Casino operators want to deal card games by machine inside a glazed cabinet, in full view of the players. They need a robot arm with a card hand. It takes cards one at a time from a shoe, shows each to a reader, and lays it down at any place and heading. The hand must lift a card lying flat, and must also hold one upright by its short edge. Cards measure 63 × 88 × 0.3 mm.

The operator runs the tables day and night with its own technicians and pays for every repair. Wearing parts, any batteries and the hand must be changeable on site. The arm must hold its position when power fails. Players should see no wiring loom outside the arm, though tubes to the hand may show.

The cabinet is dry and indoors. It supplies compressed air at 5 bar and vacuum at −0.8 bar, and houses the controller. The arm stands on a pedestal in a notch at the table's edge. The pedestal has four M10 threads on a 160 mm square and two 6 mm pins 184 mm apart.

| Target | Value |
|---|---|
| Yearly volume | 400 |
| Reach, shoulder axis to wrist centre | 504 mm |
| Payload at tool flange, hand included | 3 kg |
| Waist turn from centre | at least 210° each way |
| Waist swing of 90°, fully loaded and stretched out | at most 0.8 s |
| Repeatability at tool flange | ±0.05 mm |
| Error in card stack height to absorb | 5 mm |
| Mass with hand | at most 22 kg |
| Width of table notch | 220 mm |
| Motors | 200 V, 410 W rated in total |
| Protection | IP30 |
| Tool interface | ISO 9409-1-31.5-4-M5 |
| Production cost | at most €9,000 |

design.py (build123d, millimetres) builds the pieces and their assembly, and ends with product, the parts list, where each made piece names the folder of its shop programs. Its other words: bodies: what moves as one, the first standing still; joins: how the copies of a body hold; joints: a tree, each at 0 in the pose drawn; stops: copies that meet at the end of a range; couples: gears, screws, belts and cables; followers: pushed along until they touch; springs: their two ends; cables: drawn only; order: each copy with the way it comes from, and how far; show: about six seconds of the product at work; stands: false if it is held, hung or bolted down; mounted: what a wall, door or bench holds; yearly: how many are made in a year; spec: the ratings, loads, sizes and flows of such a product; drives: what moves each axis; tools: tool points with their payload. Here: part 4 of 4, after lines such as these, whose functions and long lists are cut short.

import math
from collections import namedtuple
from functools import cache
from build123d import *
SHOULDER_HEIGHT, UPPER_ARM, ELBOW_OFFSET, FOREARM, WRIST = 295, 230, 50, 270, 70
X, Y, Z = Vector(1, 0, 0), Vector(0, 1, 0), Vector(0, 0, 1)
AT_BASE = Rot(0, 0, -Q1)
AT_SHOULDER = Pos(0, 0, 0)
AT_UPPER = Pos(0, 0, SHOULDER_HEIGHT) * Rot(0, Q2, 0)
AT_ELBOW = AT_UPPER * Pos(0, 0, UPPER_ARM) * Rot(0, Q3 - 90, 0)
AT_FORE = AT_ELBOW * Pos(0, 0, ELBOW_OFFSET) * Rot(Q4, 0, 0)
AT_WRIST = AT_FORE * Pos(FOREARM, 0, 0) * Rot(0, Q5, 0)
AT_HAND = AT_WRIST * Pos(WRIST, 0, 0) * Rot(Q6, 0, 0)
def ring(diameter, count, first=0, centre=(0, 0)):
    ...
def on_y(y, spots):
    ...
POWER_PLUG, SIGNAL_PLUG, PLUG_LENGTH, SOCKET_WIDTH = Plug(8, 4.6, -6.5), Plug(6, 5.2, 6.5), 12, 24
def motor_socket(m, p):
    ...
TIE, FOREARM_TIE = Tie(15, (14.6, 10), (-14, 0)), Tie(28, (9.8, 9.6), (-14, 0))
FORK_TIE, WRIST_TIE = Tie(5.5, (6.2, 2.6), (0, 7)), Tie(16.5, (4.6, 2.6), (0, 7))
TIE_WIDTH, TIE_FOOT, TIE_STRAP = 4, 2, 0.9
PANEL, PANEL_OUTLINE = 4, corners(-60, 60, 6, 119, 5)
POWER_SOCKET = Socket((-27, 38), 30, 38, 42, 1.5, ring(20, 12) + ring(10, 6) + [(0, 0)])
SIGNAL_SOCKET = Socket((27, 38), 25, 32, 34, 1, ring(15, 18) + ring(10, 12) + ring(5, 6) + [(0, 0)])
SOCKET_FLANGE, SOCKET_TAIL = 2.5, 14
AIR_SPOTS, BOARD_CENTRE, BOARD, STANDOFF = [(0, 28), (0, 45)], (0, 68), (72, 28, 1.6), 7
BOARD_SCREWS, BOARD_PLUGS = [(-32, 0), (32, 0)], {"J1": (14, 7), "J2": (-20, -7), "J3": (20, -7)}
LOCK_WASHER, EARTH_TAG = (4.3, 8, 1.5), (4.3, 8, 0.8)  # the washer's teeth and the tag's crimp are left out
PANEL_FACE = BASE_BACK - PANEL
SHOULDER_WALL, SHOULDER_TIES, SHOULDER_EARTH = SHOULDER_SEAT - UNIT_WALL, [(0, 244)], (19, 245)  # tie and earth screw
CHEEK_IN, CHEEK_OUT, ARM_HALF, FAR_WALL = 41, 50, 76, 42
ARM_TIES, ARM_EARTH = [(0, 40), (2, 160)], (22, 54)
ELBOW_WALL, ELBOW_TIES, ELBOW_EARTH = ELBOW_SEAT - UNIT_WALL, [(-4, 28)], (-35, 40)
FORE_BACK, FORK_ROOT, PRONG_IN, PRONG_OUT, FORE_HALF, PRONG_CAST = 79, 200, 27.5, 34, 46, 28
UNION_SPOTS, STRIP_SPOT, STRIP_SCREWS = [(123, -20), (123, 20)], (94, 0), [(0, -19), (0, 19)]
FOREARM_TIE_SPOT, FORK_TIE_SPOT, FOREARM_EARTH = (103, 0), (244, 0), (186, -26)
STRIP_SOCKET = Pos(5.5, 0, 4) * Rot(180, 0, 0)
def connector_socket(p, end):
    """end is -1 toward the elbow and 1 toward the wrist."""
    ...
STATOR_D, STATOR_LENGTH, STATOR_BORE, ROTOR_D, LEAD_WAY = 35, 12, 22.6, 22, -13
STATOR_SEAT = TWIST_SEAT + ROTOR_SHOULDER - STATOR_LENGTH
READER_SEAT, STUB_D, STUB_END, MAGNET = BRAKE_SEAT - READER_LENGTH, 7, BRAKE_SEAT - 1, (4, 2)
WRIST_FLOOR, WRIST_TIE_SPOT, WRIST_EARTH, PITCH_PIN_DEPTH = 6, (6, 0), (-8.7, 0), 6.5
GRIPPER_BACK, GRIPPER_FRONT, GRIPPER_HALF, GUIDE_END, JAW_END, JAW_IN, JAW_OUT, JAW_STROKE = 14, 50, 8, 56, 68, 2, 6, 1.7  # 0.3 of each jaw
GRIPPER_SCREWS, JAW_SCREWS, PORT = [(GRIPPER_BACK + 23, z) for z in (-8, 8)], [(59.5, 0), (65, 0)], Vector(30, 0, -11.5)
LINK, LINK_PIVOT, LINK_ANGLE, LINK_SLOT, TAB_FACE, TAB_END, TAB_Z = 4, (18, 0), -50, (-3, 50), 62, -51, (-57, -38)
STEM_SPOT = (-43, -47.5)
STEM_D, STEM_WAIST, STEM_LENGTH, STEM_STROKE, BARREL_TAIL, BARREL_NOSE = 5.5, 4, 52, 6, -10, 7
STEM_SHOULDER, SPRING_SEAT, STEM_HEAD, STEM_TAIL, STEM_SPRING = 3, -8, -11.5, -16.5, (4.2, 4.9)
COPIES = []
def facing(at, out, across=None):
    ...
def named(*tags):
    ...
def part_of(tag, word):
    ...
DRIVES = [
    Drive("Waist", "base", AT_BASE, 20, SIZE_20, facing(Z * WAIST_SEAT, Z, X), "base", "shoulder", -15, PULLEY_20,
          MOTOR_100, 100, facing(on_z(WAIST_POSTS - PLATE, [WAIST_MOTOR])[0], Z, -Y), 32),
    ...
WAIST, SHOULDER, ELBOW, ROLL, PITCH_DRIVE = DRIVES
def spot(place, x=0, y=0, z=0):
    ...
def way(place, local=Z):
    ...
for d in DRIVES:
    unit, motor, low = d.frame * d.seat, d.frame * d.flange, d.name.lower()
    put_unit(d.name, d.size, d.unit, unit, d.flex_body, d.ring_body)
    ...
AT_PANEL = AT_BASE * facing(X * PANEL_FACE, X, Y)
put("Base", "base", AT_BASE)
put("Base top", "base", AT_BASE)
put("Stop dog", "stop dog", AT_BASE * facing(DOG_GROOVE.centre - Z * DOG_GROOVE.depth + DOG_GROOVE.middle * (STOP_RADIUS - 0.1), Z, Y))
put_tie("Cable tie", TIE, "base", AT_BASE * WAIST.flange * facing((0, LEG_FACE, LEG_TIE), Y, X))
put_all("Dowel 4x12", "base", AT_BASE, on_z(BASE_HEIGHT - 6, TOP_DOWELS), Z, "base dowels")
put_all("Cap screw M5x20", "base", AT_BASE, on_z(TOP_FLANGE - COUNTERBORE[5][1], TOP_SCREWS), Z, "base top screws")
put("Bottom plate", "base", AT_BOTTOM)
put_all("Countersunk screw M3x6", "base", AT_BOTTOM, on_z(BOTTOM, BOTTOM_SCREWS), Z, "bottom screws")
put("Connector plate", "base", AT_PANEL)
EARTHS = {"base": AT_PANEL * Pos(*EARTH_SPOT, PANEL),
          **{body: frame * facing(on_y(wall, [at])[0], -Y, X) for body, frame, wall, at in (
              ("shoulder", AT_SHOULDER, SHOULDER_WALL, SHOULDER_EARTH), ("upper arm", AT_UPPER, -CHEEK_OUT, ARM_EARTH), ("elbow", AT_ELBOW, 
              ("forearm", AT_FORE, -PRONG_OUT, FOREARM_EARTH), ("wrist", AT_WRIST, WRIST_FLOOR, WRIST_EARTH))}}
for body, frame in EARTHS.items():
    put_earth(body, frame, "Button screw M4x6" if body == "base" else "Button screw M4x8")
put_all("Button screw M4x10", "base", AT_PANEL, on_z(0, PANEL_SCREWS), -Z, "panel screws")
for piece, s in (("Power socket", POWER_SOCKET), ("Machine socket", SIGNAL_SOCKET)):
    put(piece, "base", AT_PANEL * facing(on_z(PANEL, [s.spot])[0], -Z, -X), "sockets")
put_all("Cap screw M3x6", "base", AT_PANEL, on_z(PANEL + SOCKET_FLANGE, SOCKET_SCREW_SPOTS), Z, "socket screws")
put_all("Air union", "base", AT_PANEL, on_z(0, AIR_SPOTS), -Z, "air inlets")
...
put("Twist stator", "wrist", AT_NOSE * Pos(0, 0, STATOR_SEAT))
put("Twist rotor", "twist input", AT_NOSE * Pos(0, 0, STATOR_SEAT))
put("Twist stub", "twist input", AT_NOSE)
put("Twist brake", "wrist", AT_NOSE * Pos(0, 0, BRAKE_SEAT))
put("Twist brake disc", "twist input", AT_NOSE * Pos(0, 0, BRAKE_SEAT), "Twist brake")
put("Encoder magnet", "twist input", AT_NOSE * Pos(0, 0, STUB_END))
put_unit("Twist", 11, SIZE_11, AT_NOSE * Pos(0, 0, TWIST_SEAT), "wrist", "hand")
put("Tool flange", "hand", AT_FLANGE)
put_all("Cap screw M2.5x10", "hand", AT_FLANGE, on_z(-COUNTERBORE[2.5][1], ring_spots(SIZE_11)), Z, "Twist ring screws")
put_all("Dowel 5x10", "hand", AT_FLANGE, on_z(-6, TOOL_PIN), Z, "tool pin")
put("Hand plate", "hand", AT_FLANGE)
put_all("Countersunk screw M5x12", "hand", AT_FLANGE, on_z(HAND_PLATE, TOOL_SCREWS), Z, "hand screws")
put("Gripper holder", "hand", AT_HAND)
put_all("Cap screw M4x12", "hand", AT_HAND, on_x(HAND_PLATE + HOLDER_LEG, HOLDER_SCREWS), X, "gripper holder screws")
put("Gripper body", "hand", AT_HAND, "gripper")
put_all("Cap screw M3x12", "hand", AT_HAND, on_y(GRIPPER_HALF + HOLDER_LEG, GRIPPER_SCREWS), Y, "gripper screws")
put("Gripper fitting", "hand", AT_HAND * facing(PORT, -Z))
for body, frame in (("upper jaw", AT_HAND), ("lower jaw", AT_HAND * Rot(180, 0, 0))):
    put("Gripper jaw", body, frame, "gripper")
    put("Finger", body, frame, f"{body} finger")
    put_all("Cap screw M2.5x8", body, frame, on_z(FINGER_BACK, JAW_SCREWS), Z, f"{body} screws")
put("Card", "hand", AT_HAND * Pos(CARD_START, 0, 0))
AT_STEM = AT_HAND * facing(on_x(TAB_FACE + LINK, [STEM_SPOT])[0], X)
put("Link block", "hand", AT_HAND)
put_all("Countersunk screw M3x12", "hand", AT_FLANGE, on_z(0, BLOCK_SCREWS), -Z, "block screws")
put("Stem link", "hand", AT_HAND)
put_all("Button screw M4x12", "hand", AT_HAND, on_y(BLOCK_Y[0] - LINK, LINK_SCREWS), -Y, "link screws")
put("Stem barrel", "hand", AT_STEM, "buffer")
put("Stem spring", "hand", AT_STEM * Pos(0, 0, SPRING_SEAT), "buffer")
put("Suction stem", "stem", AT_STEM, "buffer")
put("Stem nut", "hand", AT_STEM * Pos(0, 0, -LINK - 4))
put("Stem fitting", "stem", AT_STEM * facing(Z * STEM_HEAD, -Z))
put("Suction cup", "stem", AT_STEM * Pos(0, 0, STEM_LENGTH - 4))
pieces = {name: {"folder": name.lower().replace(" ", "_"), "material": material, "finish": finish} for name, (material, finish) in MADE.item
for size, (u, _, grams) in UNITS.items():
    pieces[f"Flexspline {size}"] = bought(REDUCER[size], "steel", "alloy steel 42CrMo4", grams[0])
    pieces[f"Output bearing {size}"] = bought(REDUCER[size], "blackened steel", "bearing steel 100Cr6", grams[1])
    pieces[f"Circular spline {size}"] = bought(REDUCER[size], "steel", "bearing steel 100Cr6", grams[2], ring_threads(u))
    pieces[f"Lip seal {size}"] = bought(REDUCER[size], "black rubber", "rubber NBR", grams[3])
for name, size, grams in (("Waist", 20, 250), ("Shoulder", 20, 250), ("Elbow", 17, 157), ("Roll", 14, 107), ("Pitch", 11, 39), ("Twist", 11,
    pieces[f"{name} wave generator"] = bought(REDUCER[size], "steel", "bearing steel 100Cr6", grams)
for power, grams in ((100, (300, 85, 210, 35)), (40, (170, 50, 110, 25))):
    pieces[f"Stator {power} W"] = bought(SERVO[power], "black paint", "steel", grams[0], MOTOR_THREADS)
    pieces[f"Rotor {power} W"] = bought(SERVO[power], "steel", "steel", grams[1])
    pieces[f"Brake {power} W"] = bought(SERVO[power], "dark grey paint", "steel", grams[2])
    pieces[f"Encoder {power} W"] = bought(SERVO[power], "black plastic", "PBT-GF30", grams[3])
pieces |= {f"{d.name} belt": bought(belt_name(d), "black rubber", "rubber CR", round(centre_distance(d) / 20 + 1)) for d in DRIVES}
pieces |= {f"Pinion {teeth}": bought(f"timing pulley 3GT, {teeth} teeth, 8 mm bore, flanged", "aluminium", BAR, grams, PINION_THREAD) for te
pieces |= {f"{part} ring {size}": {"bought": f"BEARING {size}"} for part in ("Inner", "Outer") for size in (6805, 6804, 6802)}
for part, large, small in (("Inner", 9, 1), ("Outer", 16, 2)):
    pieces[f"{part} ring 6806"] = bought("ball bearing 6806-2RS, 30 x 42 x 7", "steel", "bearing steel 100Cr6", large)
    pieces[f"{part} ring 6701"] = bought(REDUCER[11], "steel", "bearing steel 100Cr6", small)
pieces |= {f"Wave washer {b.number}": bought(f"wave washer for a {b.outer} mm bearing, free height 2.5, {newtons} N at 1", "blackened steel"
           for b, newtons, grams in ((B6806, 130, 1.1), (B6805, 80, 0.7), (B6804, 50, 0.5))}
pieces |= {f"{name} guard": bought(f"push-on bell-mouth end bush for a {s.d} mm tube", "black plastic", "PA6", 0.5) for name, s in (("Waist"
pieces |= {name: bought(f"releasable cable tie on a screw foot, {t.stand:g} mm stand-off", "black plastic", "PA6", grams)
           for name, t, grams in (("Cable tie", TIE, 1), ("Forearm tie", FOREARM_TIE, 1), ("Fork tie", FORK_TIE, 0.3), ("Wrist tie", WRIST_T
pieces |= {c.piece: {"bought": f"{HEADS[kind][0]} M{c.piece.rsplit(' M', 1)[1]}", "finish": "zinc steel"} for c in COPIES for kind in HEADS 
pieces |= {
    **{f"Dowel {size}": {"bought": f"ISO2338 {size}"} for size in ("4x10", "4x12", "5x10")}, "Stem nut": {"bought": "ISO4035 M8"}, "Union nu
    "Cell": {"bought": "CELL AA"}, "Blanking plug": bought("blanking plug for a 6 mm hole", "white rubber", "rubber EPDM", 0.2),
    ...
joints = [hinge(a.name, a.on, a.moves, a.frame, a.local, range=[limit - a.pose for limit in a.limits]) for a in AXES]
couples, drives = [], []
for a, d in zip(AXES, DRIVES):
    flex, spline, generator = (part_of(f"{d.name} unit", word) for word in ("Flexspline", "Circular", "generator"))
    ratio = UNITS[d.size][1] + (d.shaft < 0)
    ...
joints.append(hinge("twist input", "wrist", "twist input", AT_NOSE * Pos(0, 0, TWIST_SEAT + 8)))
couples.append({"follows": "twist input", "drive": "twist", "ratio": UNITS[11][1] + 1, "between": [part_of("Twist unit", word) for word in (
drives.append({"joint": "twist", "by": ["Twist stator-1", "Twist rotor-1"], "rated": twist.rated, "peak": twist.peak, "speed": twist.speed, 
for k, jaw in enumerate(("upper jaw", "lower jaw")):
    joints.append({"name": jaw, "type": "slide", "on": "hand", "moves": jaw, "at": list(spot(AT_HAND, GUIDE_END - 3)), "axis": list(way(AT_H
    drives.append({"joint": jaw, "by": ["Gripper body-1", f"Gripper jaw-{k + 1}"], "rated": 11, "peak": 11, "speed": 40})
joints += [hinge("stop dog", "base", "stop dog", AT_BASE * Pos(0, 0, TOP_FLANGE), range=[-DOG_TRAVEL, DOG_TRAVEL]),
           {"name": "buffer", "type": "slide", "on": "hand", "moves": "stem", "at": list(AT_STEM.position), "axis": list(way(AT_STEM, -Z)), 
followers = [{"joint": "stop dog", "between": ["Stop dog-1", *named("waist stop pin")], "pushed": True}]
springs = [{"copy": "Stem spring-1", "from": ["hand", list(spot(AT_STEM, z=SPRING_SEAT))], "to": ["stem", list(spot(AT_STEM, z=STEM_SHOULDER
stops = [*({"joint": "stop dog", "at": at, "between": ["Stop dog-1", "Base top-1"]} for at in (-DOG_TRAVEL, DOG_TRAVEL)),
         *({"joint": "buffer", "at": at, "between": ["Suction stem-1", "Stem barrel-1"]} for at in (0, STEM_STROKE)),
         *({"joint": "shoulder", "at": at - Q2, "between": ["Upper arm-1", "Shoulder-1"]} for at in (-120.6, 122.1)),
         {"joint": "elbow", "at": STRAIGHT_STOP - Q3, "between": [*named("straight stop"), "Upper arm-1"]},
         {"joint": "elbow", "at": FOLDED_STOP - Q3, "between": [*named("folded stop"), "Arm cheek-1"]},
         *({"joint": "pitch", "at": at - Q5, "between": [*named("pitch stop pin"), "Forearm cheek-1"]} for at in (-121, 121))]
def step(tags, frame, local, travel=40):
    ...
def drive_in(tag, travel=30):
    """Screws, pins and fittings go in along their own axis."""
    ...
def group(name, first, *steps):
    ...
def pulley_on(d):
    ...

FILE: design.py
def unit_group(d, *more):
    """The input bearings are pressed on by their inner rings."""
    bearings = [step(f"{d.name} {end} bearing", d.frame * d.seat, local) for end, local in (("back", -Z), ("front", Z)) if not d.unit.closed]
    return group(f"{d.name} gear", f"{d.name} unit", *bearings, *more)


def carrier_group(d, *more):
    return group(f"{d.name} lid", f"{d.name} carrier", step(f"{d.name} wave washer", d.frame * d.seat, -Z, 15), *more)


def carrier_on(d):
    return [carrier_group(d), step(f"@{d.name} lid", AT_UPPER, Y), drive_in(f"{d.name} ring screws"), *pulley_on(d)]


def sleeve_group(name):
    return group(f"{name} liner", f"{name} sleeve", drive_in(f"{name} first guard", 10))


def through(tag, frame, *moves):
    return {"put": [tag] if tag[0] == "@" else named(tag), "path": [list(way(frame, move)) for move in moves]}


def motor_group(d, *more):
    return group(f"{d.name} servo", f"{d.name} motor", drive_in(f"{d.name} mount"), drive_in(f"{d.name} motor screws"), drive_in(f"{d.name} pinion"), drive_in(f"{d.name} pinion screw"), *more)


def plug_in(tag):
    return step(tag, next(c.place for c in COPIES if c.tag == tag), X, 8)


def belt_on(d):
    return {"put": named(f"{d.name} belt"), "in_place": "wound"}


def side_group(name, frame):
    return group(f"{name} side", f"{name} side plate", step(f"{name} journal", frame, Y), drive_in(f"{name} bush"))


def earth_on(body):
    return [drive_in(f"{body} earth {part}", 50) for part in ("washer", "tag", "screw")]


def ties_on(body):
    return [drive_in(f"{body} ties", 50), drive_in(f"{body} tie screws", 50)]


def cover_on(name, frame, local):
    return [step(name, frame, local, 70), drive_in(f"{name} screws")]


# The harness comes made up and tested. Its slim plugs and earth tags go first, one by one, from the base outward: through the J1 belt and sleeve,
# tied in the open shoulder, through its side plate and the arm's cheek before these go on, then through the J3 journal and the J4 belt and sleeve.
# In the elbow it is tied through the side plate's window. To change the J4 belt its forearm end is unplugged and drawn back; the J1 belt goes
# over the two sockets, once they are off their plate. The harness's own steps are left out
order = [
    {"put": named("Base")}, drive_in("base dowels"),
    unit_group(WAIST), motor_group(WAIST, *ties_on("base")), sleeve_group("Waist"),
    group("waist lid", "Waist plate", drive_in("waist stop pin"), step("Waist wave washer", AT_BASE, -Z, 20), step("@Waist liner", AT_BASE, Z, 80)),
    group("waist drive", "Base top", step("@Waist gear", AT_BASE, Z, 70), drive_in("Waist rim screws"), *pulley_on(WAIST), drive_in("Stop dog"),
          step("@waist lid", AT_BASE, Z, 80), drive_in("Waist ring screws"), drive_in("Waist last guard", 10),
          belt_on(WAIST), step("@Waist servo", AT_BASE, -Z), drive_in("Waist plate screws"), plug_in("Waist plugs")),
    step("@waist drive", AT_BASE, Z, 160), drive_in("base top screws"),
    group("back panel", "Connector plate", step("sockets", AT_PANEL, Z), drive_in("socket screws"), drive_in("air inlets"), drive_in("Union nut"), *earth_on("base"), drive_in("Spacer"),
          drive_in("Battery board"), drive_in("board screws"), drive_in("Cell holder", 60), drive_in("holder screws"), step("Cell", AT_PACK, Y, 20)),
    step("@back panel", AT_BASE, -X, 70), drive_in("panel screws"), drive_in("Bottom plate"), drive_in("bottom screws"),
    drive_in("Shoulder"), drive_in("far foot screws"),
    unit_group(SHOULDER), step("@Shoulder gear", AT_SHOULDER, Y), drive_in("Shoulder rim screws"), drive_in("Shoulder dowels"), *ties_on("shoulder"), *earth_on("shoulder"), drive_in("shoulder service screw"),
    side_group("Shoulder", AT_SHOULDER), step("@Shoulder side", AT_SHOULDER, -Y), drive_in("Shoulder side screws"), drive_in("near foot screws"),
    step("Upper arm", AT_UPPER, Y, 130), *carrier_on(SHOULDER),
    unit_group(ELBOW), unit_group(ROLL, *pulley_on(ROLL)), side_group("Elbow", AT_ELBOW),
    group("elbow block", "Elbow", step("@Elbow gear", AT_ELBOW, Y), drive_in("Elbow rim screws"), step("@Roll gear", AT_ELBOW, X, 60), drive_in("Roll rim screws"),
          drive_in("Elbow dowels"), *ties_on("elbow"), *earth_on("elbow"), belt_on(ROLL), step("@Elbow side", AT_ELBOW, -Y, 50), drive_in("Elbow side screws"),
          *(drive_in(f"{name} stop{part}") for name in ("folded", "straight") for part in ("", " screw"))),
    step("@elbow block", AT_UPPER, -Y, 130), *carrier_on(ELBOW),
    group("arm cheek", "Arm cheek", step("Shoulder bearing", AT_UPPER, Y), step("Elbow bearing", AT_UPPER, Y)),
    step("@arm cheek", AT_UPPER, -Y, 60), drive_in("cheek screws"), *ties_on("upper arm"), *earth_on("upper arm"), drive_in("upper arm service screw"), drive_in("locking pins"),
    *(s for d in (SHOULDER, ELBOW) for s in (motor_group(d), step(f"@{d.name} servo", AT_UPPER, Y, 130), drive_in(f"{d.name} plate screws"), belt_on(d), plug_in(f"{d.name} plugs"))),
    step("Forearm", AT_FORE, X), sleeve_group("Roll"), carrier_group(ROLL, step("@Roll liner", AT_FORE, X, 70)), through("@Roll lid", AT_FORE, X * 62, Y * -70),
    drive_in("Roll ring screws", 250), through("Roll last guard", AT_ELBOW, X * -6, Y * -90), drive_in("Blanking plug", 130), drive_in("air outlets"), *ties_on("forearm"),
    group("bracket", "Motor bracket", drive_in("Clinch nut", 5)), step("@bracket", AT_ELBOW, -Y), drive_in("bracket screws"),
    group("Roll servo", "Roll motor", drive_in("Roll pinion"), drive_in("Roll pinion screw")), step("@Roll servo", AT_ELBOW, -X), drive_in("Roll motor screws", 10), plug_in("Roll plugs"),
    motor_group(PITCH_DRIVE), step("@Pitch servo", AT_FORE, -Y, 90), drive_in("Pitch plate screws"),
    unit_group(PITCH_DRIVE, *pulley_on(PITCH_DRIVE)), group("Twist winding", "Twist case", drive_in("Twist stator")),
    group("Twist cartridge", "Twist unit", *(step(tag, AT_NOSE, -Z) for tag in ("Twist stub", "Twist rotor", "Encoder magnet", "@Twist winding", "Twist brake", "Twist encoder")), drive_in("brake screws")),
    group("pinned flange", "Tool flange", drive_in("tool pin")),
    group("wrist", "Wrist housing", step("@Twist cartridge", AT_NOSE, Z, 60), drive_in("Twist rim screws"), *ties_on("wrist"), *earth_on("wrist"),
          step("@pinned flange", AT_FLANGE, Z, 30), drive_in("Twist ring screws"), step("@Pitch gear", AT_WRIST, Y), drive_in("Pitch rim screws"),
          drive_in("Wrist cap"), drive_in("cap screws"), drive_in("Cable bush 11"), drive_in("pitch stop pin")),
    step("@wrist", AT_FORE, -Y, 90), drive_in("Pitch ring screws"), belt_on(PITCH_DRIVE),
    drive_in("forearm dowels"), group("forearm cheek", "Forearm cheek", step("Wrist bearing", AT_FORE, Y)), step("@forearm cheek", AT_FORE, -Y), drive_in("forearm screws"),
    plug_in("Pitch plugs"), drive_in("Hand socket"), drive_in("strip screws"), plug_in("hand plug"),
    drive_in("Wrist connector"), drive_in("connector screw"), plug_in("wrist harness plugs"), plug_in("wrist lead plugs"), *ties_on("fork"), *earth_on("forearm"),
    *cover_on("Cable cover", AT_UPPER, -Y), *cover_on("Arm belt cover", AT_UPPER, Y), *cover_on("Elbow cover", AT_ELBOW, -Y), drive_in("ear screw"),
    *cover_on("Socket cover", AT_FORE, -Y), *cover_on("Wrist belt cover", AT_FORE, Y),
    group("hand base", "Hand plate", step("Link block", AT_HAND, X), drive_in("block screws")), step("@hand base", AT_HAND, X), drive_in("hand screws"),
    step("Gripper holder", AT_HAND, X), drive_in("gripper holder screws"),
    group("card gripper", "gripper", *(s for jaw in ("upper jaw", "lower jaw") for s in (drive_in(f"{jaw} finger"), drive_in(f"{jaw} screws"))), drive_in("Gripper fitting")),
    step("@card gripper", AT_HAND, X, 50), drive_in("gripper screws"),
    group("suction arm", "Stem link", drive_in("buffer"), step("Stem nut", AT_STEM, -Z, 15), drive_in("Stem fitting", 10), drive_in("Suction cup")),
    step("@suction arm", AT_HAND, -Y), drive_in("link screws"), step("Card", AT_HAND, X)]

# The sleeves, and the J6 stator, rotor and magnet, are set in retaining compound, each against a shoulder.
joins = [["Waist sleeve-1", "Waist plate-1", "glue"], ["Roll sleeve-1", "Carrier 14-1", "glue"],
         *([guard, f"{name} sleeve-1", "press"] for name in ("Waist", "Roll") for guard in named(f"{name} first guard", f"{name} last guard")),
         ["Clinch nut-1", "Motor bracket-1", "press"], ["Journal-1", "Shoulder side plate-1", "press"], ["Journal-2", "Elbow side plate-1", "press"],
         *([part_of(f"{d.name} {end} bearing", "Inner"), f"{d.name} wave generator-1", "press"] for d in DRIVES if not d.unit.closed for end in ("back", "front")),
         *([part_of(f"{name} bearing", "Outer"), f"{cheek}-1", "press"] for name, cheek in (("Shoulder", "Arm cheek"), ("Elbow", "Arm cheek"), ("Wrist", "Forearm cheek"))),
         *([pin, f"{host}-1", "press"] for tag, host in (("base dowels", "Base"), ("waist stop pin", "Waist plate"), ("Shoulder dowels", "Shoulder"), ("Elbow dowels", "Elbow"),
                                                       ("forearm dowels", "Forearm"), ("pitch stop pin", "Wrist housing"), ("tool pin", "Tool flange")) for pin in named(tag)),
         *([plug, part_of(f"{d.name} motor", "Encoder"), "snap"] for d in DRIVES for plug in named(f"{d.name} plugs")),
         *([plug, "Wrist connector-1", "snap"] for plug in named("wrist harness plugs", "wrist lead plugs")), [*named("hand plug"), "Hand socket-1", "snap"],
         ["Twist stator-1", "Twist case-1", "glue"], ["Twist rotor-1", "Twist wave generator-1", "glue"],
         ["Twist stub-1", "Twist wave generator-1", "press"], ["Encoder magnet-1", "Twist stub-1", "glue"],
         *([cell, "Cell holder-1", "snap"] for cell in named("Cell")), ["Suction cup-1", "Suction stem-1", "press"],
         ["Cable bush 19-1", "Journal-1", "snap"], ["Cable bush 19-2", "Journal-2", "snap"], ["Cable bush 11-1", "Wrist cap-1", "snap"],
         *([plug, "Forearm-1", "press"] for plug in named("Blanking plug"))]

# ---------------------------------------------------------------- harness
# The controller stands in its own cabinet, with the six amplifiers, the main contactor and the stop circuit that drops it and all brakes.
# Rails at the two sockets:
#   motors    200 V three-phase, one amplifier each: J1 to J3 0.9 A, 3.2 A peak; J4 and J5 0.5 A, 1.5 A peak; J6 0.4 A, 1.2 A peak; earth to the plate
#   brakes    24 V, 0.26 A each on J1 to J3, 0.17 A on J4 and J5 and 0.13 A on J6, from the controller's brake output; sprung on without power
#   encoders  5 V, 0.1 A each, with one data pair each to its amplifier
#   hand      24 V, 1 A, four inputs and four outputs
#   back-up   3.6 V, 0.2 mA, from the three cells through the battery board's diodes and fuse to the back-up pins of the machine socket
# The cabinet fuses each rail.
# Power socket, 19 pins: three phases for each of six motors, and earth. Nothing else shares its shell, cables or plugs.
#   Each motor has a jacketed cable with its phases and earth core: 0.2 mm2, 4 A to J1, J2 and J3; 0.1 mm2, 2 A to J4, J5 and J6.
# Machine socket, 37 pins: 12 encoder data, 4 for 5 V and 0 V, 6 brakes and 2 for their return, 10 hand, 2 back-up, 1 screens.
#   Each axis has a screened, jacketed cable of 0.05 mm2 cores: data pair, 5 V, 0 V, back-up and the brake's two; the shared rails are spliced
#   behind the socket. The hand's cable has ten cores. J6's two cables and its leads meet at the wrist connector.
# A 0.75 mm2 earth wire runs from the connector plate to an earth screw on shoulder, upper arm, elbow, forearm and wrist: 1.7 m, 0.04 ohm.
#   Paint is masked where the cheeks and the J6 case bear on their links.
# Two 4 mm tubes carry air to the gripper and vacuum to the cup, from valves in the cabinet. The lines fill 28% of the J1 sleeve and 41% of the J4 sleeve.
# The tubes' loops outside the wrist follow J5 and half a turn of J6 each way, and with this hand the controller is set to that;
# the range listed for J6 is the bare arm's
Lane = namedtuple("Lane", "d u v")  # a line's diameter, and its place in the bundle
POWER_LANES = {"Shoulder": Lane(2.5, 5.9, 0), "Elbow": Lane(2.5, -5.9, 0), "Roll": Lane(2, -5.3, -2.4), "Pitch": Lane(2, -0.1, -1.3), "Twist": Lane(2, 0, 3.6)}
SIGNAL_LANES = {"Shoulder": Lane(2.2, 5.3, 2.4), "Elbow": Lane(2.2, -5.3, 2.4), "Roll": Lane(2.2, 5.3, -2.4), "Pitch": Lane(2.2, -0.8, -3.4), "Twist": Lane(2.2, -2.9, -2.1)}
HAND_LANE, EARTH_LANE, AIR_LANES = Lane(2.5, 1.7, -2.9), Lane(1.6, 3.5, -1.5), (Lane(4, 2.2, 1.3), Lane(4, -2.2, 1.3))


def stations(body, frame, *points):
    return [(body, frame * facing(*p)) for p in points]


def lead(body, frame, *points):
    return [[body, list(spot(frame, *p)), list(way(frame, Vector(heading).normalized()))] for p, heading in points]


def along(places, lane):
    return [[body, list(spot(place, lane.u, lane.v)), list(way(place))] for body, place in places]


def into_plug(body, place, approach=6):
    return lead(body, place, *(((PLUG_LENGTH / 2 + out, 0, 0), -X) for out in (approach, 0)[not approach:]))


def out_of_plug(body, place):
    return lead(body, place, ((PLUG_LENGTH / 2, 0, 0), X))


def plugged(d, p, approach=6):
    return into_plug(d.link, d.frame * d.flange * motor_socket(d.motor, p), approach)


def slack(side_, lane):
    """A bow in the base, which lets the connector plate come out far enough to change the cells."""
    return along(stations("base", AT_BASE, ((-78, 34 * side_, 38), X + 0.4 * side_ * Y, Z), ((-18, 66 * side_, 30), X, Z), ((10, 36 * side_, 28), -Y * side_, Z)), lane)


def from_socket(s, lane):
    return lead("base", AT_PANEL, ((s.spot[0] + lane.v, s.spot[1] + lane.u, PANEL + SOCKET_TAIL), Z))


def trunk(s, lane, count):
    return from_socket(s, lane) + slack(math.copysign(1, s.spot[0]), lane) + along(TRUNK[:count], lane)


def cable(d, *runs, finish="black rubber"):
    return {"d": d, "finish": finish, "through": [point for run in runs for point in run]}


RUN, STRIP_RUN = -CHEEK_OUT - TIE.stand, -PRONG_OUT - FORK_TIE.stand  # under the cable cover and under the socket cover
TRUNK = [
    *stations("base", AT_BASE, (Z * 66, Z, Y), (Z * 105, Z, Y)),
    *stations("shoulder", AT_SHOULDER, (Z * 194, Z, X), *((p, Z, X) for p in on_y(SHOULDER_WALL - TIE.stand, [*SHOULDER_TIES, (0, 274)])), ((0, -33, SHOULDER_HEIGHT), -Y, X)),
    *stations("upper arm", AT_UPPER, (Y * -48, -Y, X), *((p, Z, X) for p in on_y(RUN, [(0, 18), ARM_TIES[0], (-4, 123), ARM_TIES[1], (0, UPPER_ARM - 18)])), ((0, -48, UPPER_ARM), Y, X)),
    *stations("elbow", AT_ELBOW, (Y * -31, Y, X), (on_y(ELBOW_WALL - TIE.stand, ELBOW_TIES)[0], Z, X), ((24, 0, ELBOW_OFFSET), X, -Z)),
    *stations("forearm", AT_FORE, (X * (FOREARM_TIE_SPOT[0] + TIE_WIDTH / 2), X, -Z))]
TO_SHOULDER, PAST_SHOULDER, TO_UPPER_ARM, TO_ELBOW, TO_FOREARM = 3, 4, 9, 15, len(TRUNK)
# For each axis, the way of its power and its signal cable from the trunk to the plug
BRANCHES = {
    "Shoulder": (TO_UPPER_ARM, plugged(SHOULDER, POWER_PLUG), plugged(SHOULDER, SIGNAL_PLUG)),
    "Elbow": (TO_UPPER_ARM, lead("upper arm", AT_UPPER, ((-27, -59, 74), Z - 0.6 * X)) + plugged(ELBOW, POWER_PLUG, 0),
              lead("upper arm", AT_UPPER, ((-24, -65, 74), Z - 0.6 * X), ((-40, -59, 87), 0.2 * Z - X + 0.4 * Y)) + plugged(ELBOW, SIGNAL_PLUG, 0)),
    "Roll": (TO_ELBOW, plugged(ROLL, POWER_PLUG, 16), plugged(ROLL, SIGNAL_PLUG, 16)),
    "Pitch": (TO_FOREARM, *(lead("forearm", AT_FORE, ((119, -28, p.offset / 2), -Y)) + plugged(PITCH_DRIVE, p, 0) for p in (POWER_PLUG, SIGNAL_PLUG))),
    "Twist": (TO_FOREARM, *(lead("forearm", AT_FORE, ((114, -26, p.offset * 0.9), 0.1 * X - Y), *(((x, STRIP_RUN, math.copysign(15, p.offset)), X) for x in (138, 166)))
                            + into_plug("forearm", AT_CONNECTOR * connector_socket(p, -1), 0) for p in (POWER_PLUG, SIGNAL_PLUG)))}


def to_waist(s, p, *bow):
    return from_socket(s, Lane(0, -9, 0)) + lead("base", AT_BASE, *bow) + plugged(WAIST, p)


def round_pitch(z):
    """From the tie in the fork through the J5 bearing."""
    return lead("forearm", AT_FORE, ((FORK_TIE_SPOT[0] - TIE_WIDTH / 2, STRIP_RUN, z), X), ((FOREARM - 10, STRIP_RUN, z), X), ((FOREARM - 1, -30, z), Y))


def into_wrist(p, z, *end):
    tie = lead("wrist", AT_WRIST, ((-1, -19, z), Y), ((WRIST_TIE_SPOT[0] + 1, WRIST_FLOOR - WRIST_TIE.stand, math.copysign(1.15, z)), X), *end)
    return out_of_plug("forearm", AT_CONNECTOR * connector_socket(p, 1)) + round_pitch(z) + tie


def at_tag(body, angle, arriving):
    """The earth wire comes to a tag, or leaves it, on the side given by angle."""
    side_ = Vector(*ring(2, 1, angle)[0])
    return lead(body, EARTHS[body], (side_ * EARTH_TAG[1] / 2 + Z * (LOCK_WASHER[2] + 1.2), (side_ + 0.3 * Z) * (-1 if arriving else 1)))


def earth(*runs):
    return cable(EARTH_LANE.d, *runs, finish="#7fae2a plastic")


def air_line(k):
    lane = AIR_LANES[k]
    return cable(4, lead("base", AT_BASE, ((PANEL_FACE + 10, *AIR_SPOTS[k]), X)), slack(2 * k - 1, lane._replace(v=lane.v + 8)), along(TRUNK, lane),
                 lead("forearm", AT_FORE, (on_y(PRONG_OUT - 12, UNION_SPOTS)[k], Y)), finish="white plastic")


def hand_tube(k, body, *end):
    swing = X * 5 * k
    return cable(4, lead("forearm", AT_FORE, (on_y(PRONG_OUT + 14, UNION_SPOTS)[k], Y), (Vector(92, 143, -48) + swing, (0.5, 0.7, -0.6)),
                        (Vector(172, 162, -96) + swing, (1, -0.25, -0.1)), (Vector(232, 126, -91) + swing, (1, -0.75, 0.15))),
                 lead(body, AT_HAND, *end), finish="clear")


PLUG_TOP = BOARD[2] + 6
cables = [
    cable(2.5, to_waist(POWER_SOCKET, POWER_PLUG, ((-84, -32, 20), X - 0.6 * Y), ((-48, -62, 14), X), ((-36, -46, 11), Y - 0.4 * X))),
    cable(2.2, to_waist(SIGNAL_SOCKET, SIGNAL_PLUG, ((-86, 2, 16), -Y), ((-50, -55, 10), X - 0.2 * Y), ((-38, -42, 9), Y))),
    *(cable(lanes[name].d, trunk(s, lanes[name], count), ways[k]) for name, (count, *ways) in BRANCHES.items()
      for k, (s, lanes) in enumerate(((POWER_SOCKET, POWER_LANES), (SIGNAL_SOCKET, SIGNAL_LANES)))),
    cable(2, into_wrist(POWER_PLUG, -0.2, ((READER_SEAT + 3, LEAD_WAY + 0.5, 0), X), ((STATOR_SEAT, LEAD_WAY, 0), X))),
    cable(2.2, into_wrist(SIGNAL_PLUG, 1.9, ((READER_SEAT, -9, 1.15), X))),
    cable(HAND_LANE.d, trunk(SIGNAL_SOCKET, HAND_LANE, TO_FOREARM), lead("forearm", AT_FORE, ((117, -24, 0), -Y)), into_plug("forearm", AT_STRIP * STRIP_SOCKET, 0)),
    earth(lead("base", AT_PANEL, ((POWER_SOCKET.spot[0] - 6, POWER_SOCKET.spot[1] + 6, PANEL + SOCKET_TAIL), Z), ((-40, 52, 24), Y - 0.3 * X)), at_tag("base", -100, True)),
    earth(trunk(POWER_SOCKET, EARTH_LANE, TO_SHOULDER), at_tag("shoulder", -90, True)),
    earth(at_tag("shoulder", 90, False), along(TRUNK[PAST_SHOULDER:TO_UPPER_ARM - 1], EARTH_LANE), at_tag("upper arm", -90, True)),
    earth(at_tag("upper arm", 90, False), lead("upper arm", AT_UPPER, ((14, RUN, 92), Z - 0.3 * X)), along(TRUNK[TO_UPPER_ARM:TO_ELBOW], EARTH_LANE), at_tag("elbow", 20, True)),
    earth(at_tag("elbow", 70, False), along(TRUNK[TO_ELBOW:], EARTH_LANE),
          lead("forearm", AT_FORE, ((112, -26, -6), -Y), ((134, STRIP_RUN, -20), X - 0.3 * Z)), at_tag("forearm", 180, True)),
    earth(at_tag("forearm", 0, False), lead("forearm", AT_FORE, ((222, STRIP_RUN, -16), X + 0.4 * Z)), round_pitch(-2.1),
          lead("wrist", AT_WRIST, ((-1, -19, -2.1), Y), ((-3, -7, -9), Y - 0.3 * X)), at_tag("wrist", -70, True)),
    air_line(0), air_line(1),
    hand_tube(0, "hand", ((-8, -12, -72), (0.8, 0.3, 0.3)), (PORT - Z * 13, Z)),
    hand_tube(1, "stem", ((-8, -36, -68), (0.8, -0.2, 0.5)), ((TAB_FACE + LINK + STEM_HEAD - 13, *STEM_SPOT), X)),
    cable(2, lead("base", AT_PACK, ((0, -8.5, 34), -Y)), lead("base", AT_BOARD, ((*BOARD_PLUGS["J1"], PLUG_TOP), -Z))),
    *(cable(2, lead("base", AT_BOARD, ((*BOARD_PLUGS[plug], PLUG_TOP), Z)), lead("base", AT_PANEL, ((SIGNAL_SOCKET.spot[0] + u, SIGNAL_SOCKET.spot[1] + 8, PANEL + SOCKET_TAIL), -Z)))
      for plug, u in (("J2", -3), ("J3", 3)))]

product = {
    "name": "Six-axis card-dealing arm",
    "yearly": 400,
    "pieces": pieces,
    "bodies": {body: [c.name for c in COPIES if c.body == body] for body in dict.fromkeys(["base", *(c.body for c in COPIES)])},
    "joins": joins,
    "joints": joints,
    "stops": stops,
    "couples": couples,
    "followers": followers,
    "springs": springs,
    "drives": drives,
    "tools": [{"on": "Tool flange-1", "at": list(AT_HAND.position), "payload_kg": 3}],
    "cables": cables,
    "order": order,
    "show": [{"move": {"shoulder": -25, "elbow": 5, "pitch": -20}, "seconds": 1},
             {"move": {"waist": -60, "roll": 48, "pitch": 50, "twist": -60}, "seconds": 1.2},
             {"move": {"waist": -32, "shoulder": -40, "elbow": 25, "roll": 48, "pitch": -75, "twist": 30}, "seconds": 1.3},
             {"move": {"waist": 0, "shoulder": -10, "elbow": 0, "roll": 0, "pitch": 0, "twist": 0}, "seconds": 1.3},
             {"move": {"shoulder": 0}, "seconds": 0.6},
             {"move": {"upper jaw": JAW_STROKE, "lower jaw": JAW_STROKE}, "seconds": 0.3},
             {"move": {"upper jaw": 0, "lower jaw": 0}, "seconds": 0.3}],
    "stands": False,
    "mounted": ["Base-1"],
    "spec": {"grams": 19400,
             "volts": 200, "watts": 410, "ip": 30, "mates": [["Tool flange-1", "PCD 31.5"], ["Base-1", "holes 160"]],
             # The 3 kg payload, hand included
             "loads": [{"on": "Tool flange-1", "newtons": 30, "way": [0, 0, -1], "at": list(AT_HAND.position)}],
             "flows": [{"of": "air", "bar": -0.8, "in": list(spot(AT_STEM, z=STEM_LENGTH + 1)), "out": list(spot(AT_STEM, z=STEM_HEAD - 13)), "bore": 2.5}]},
}
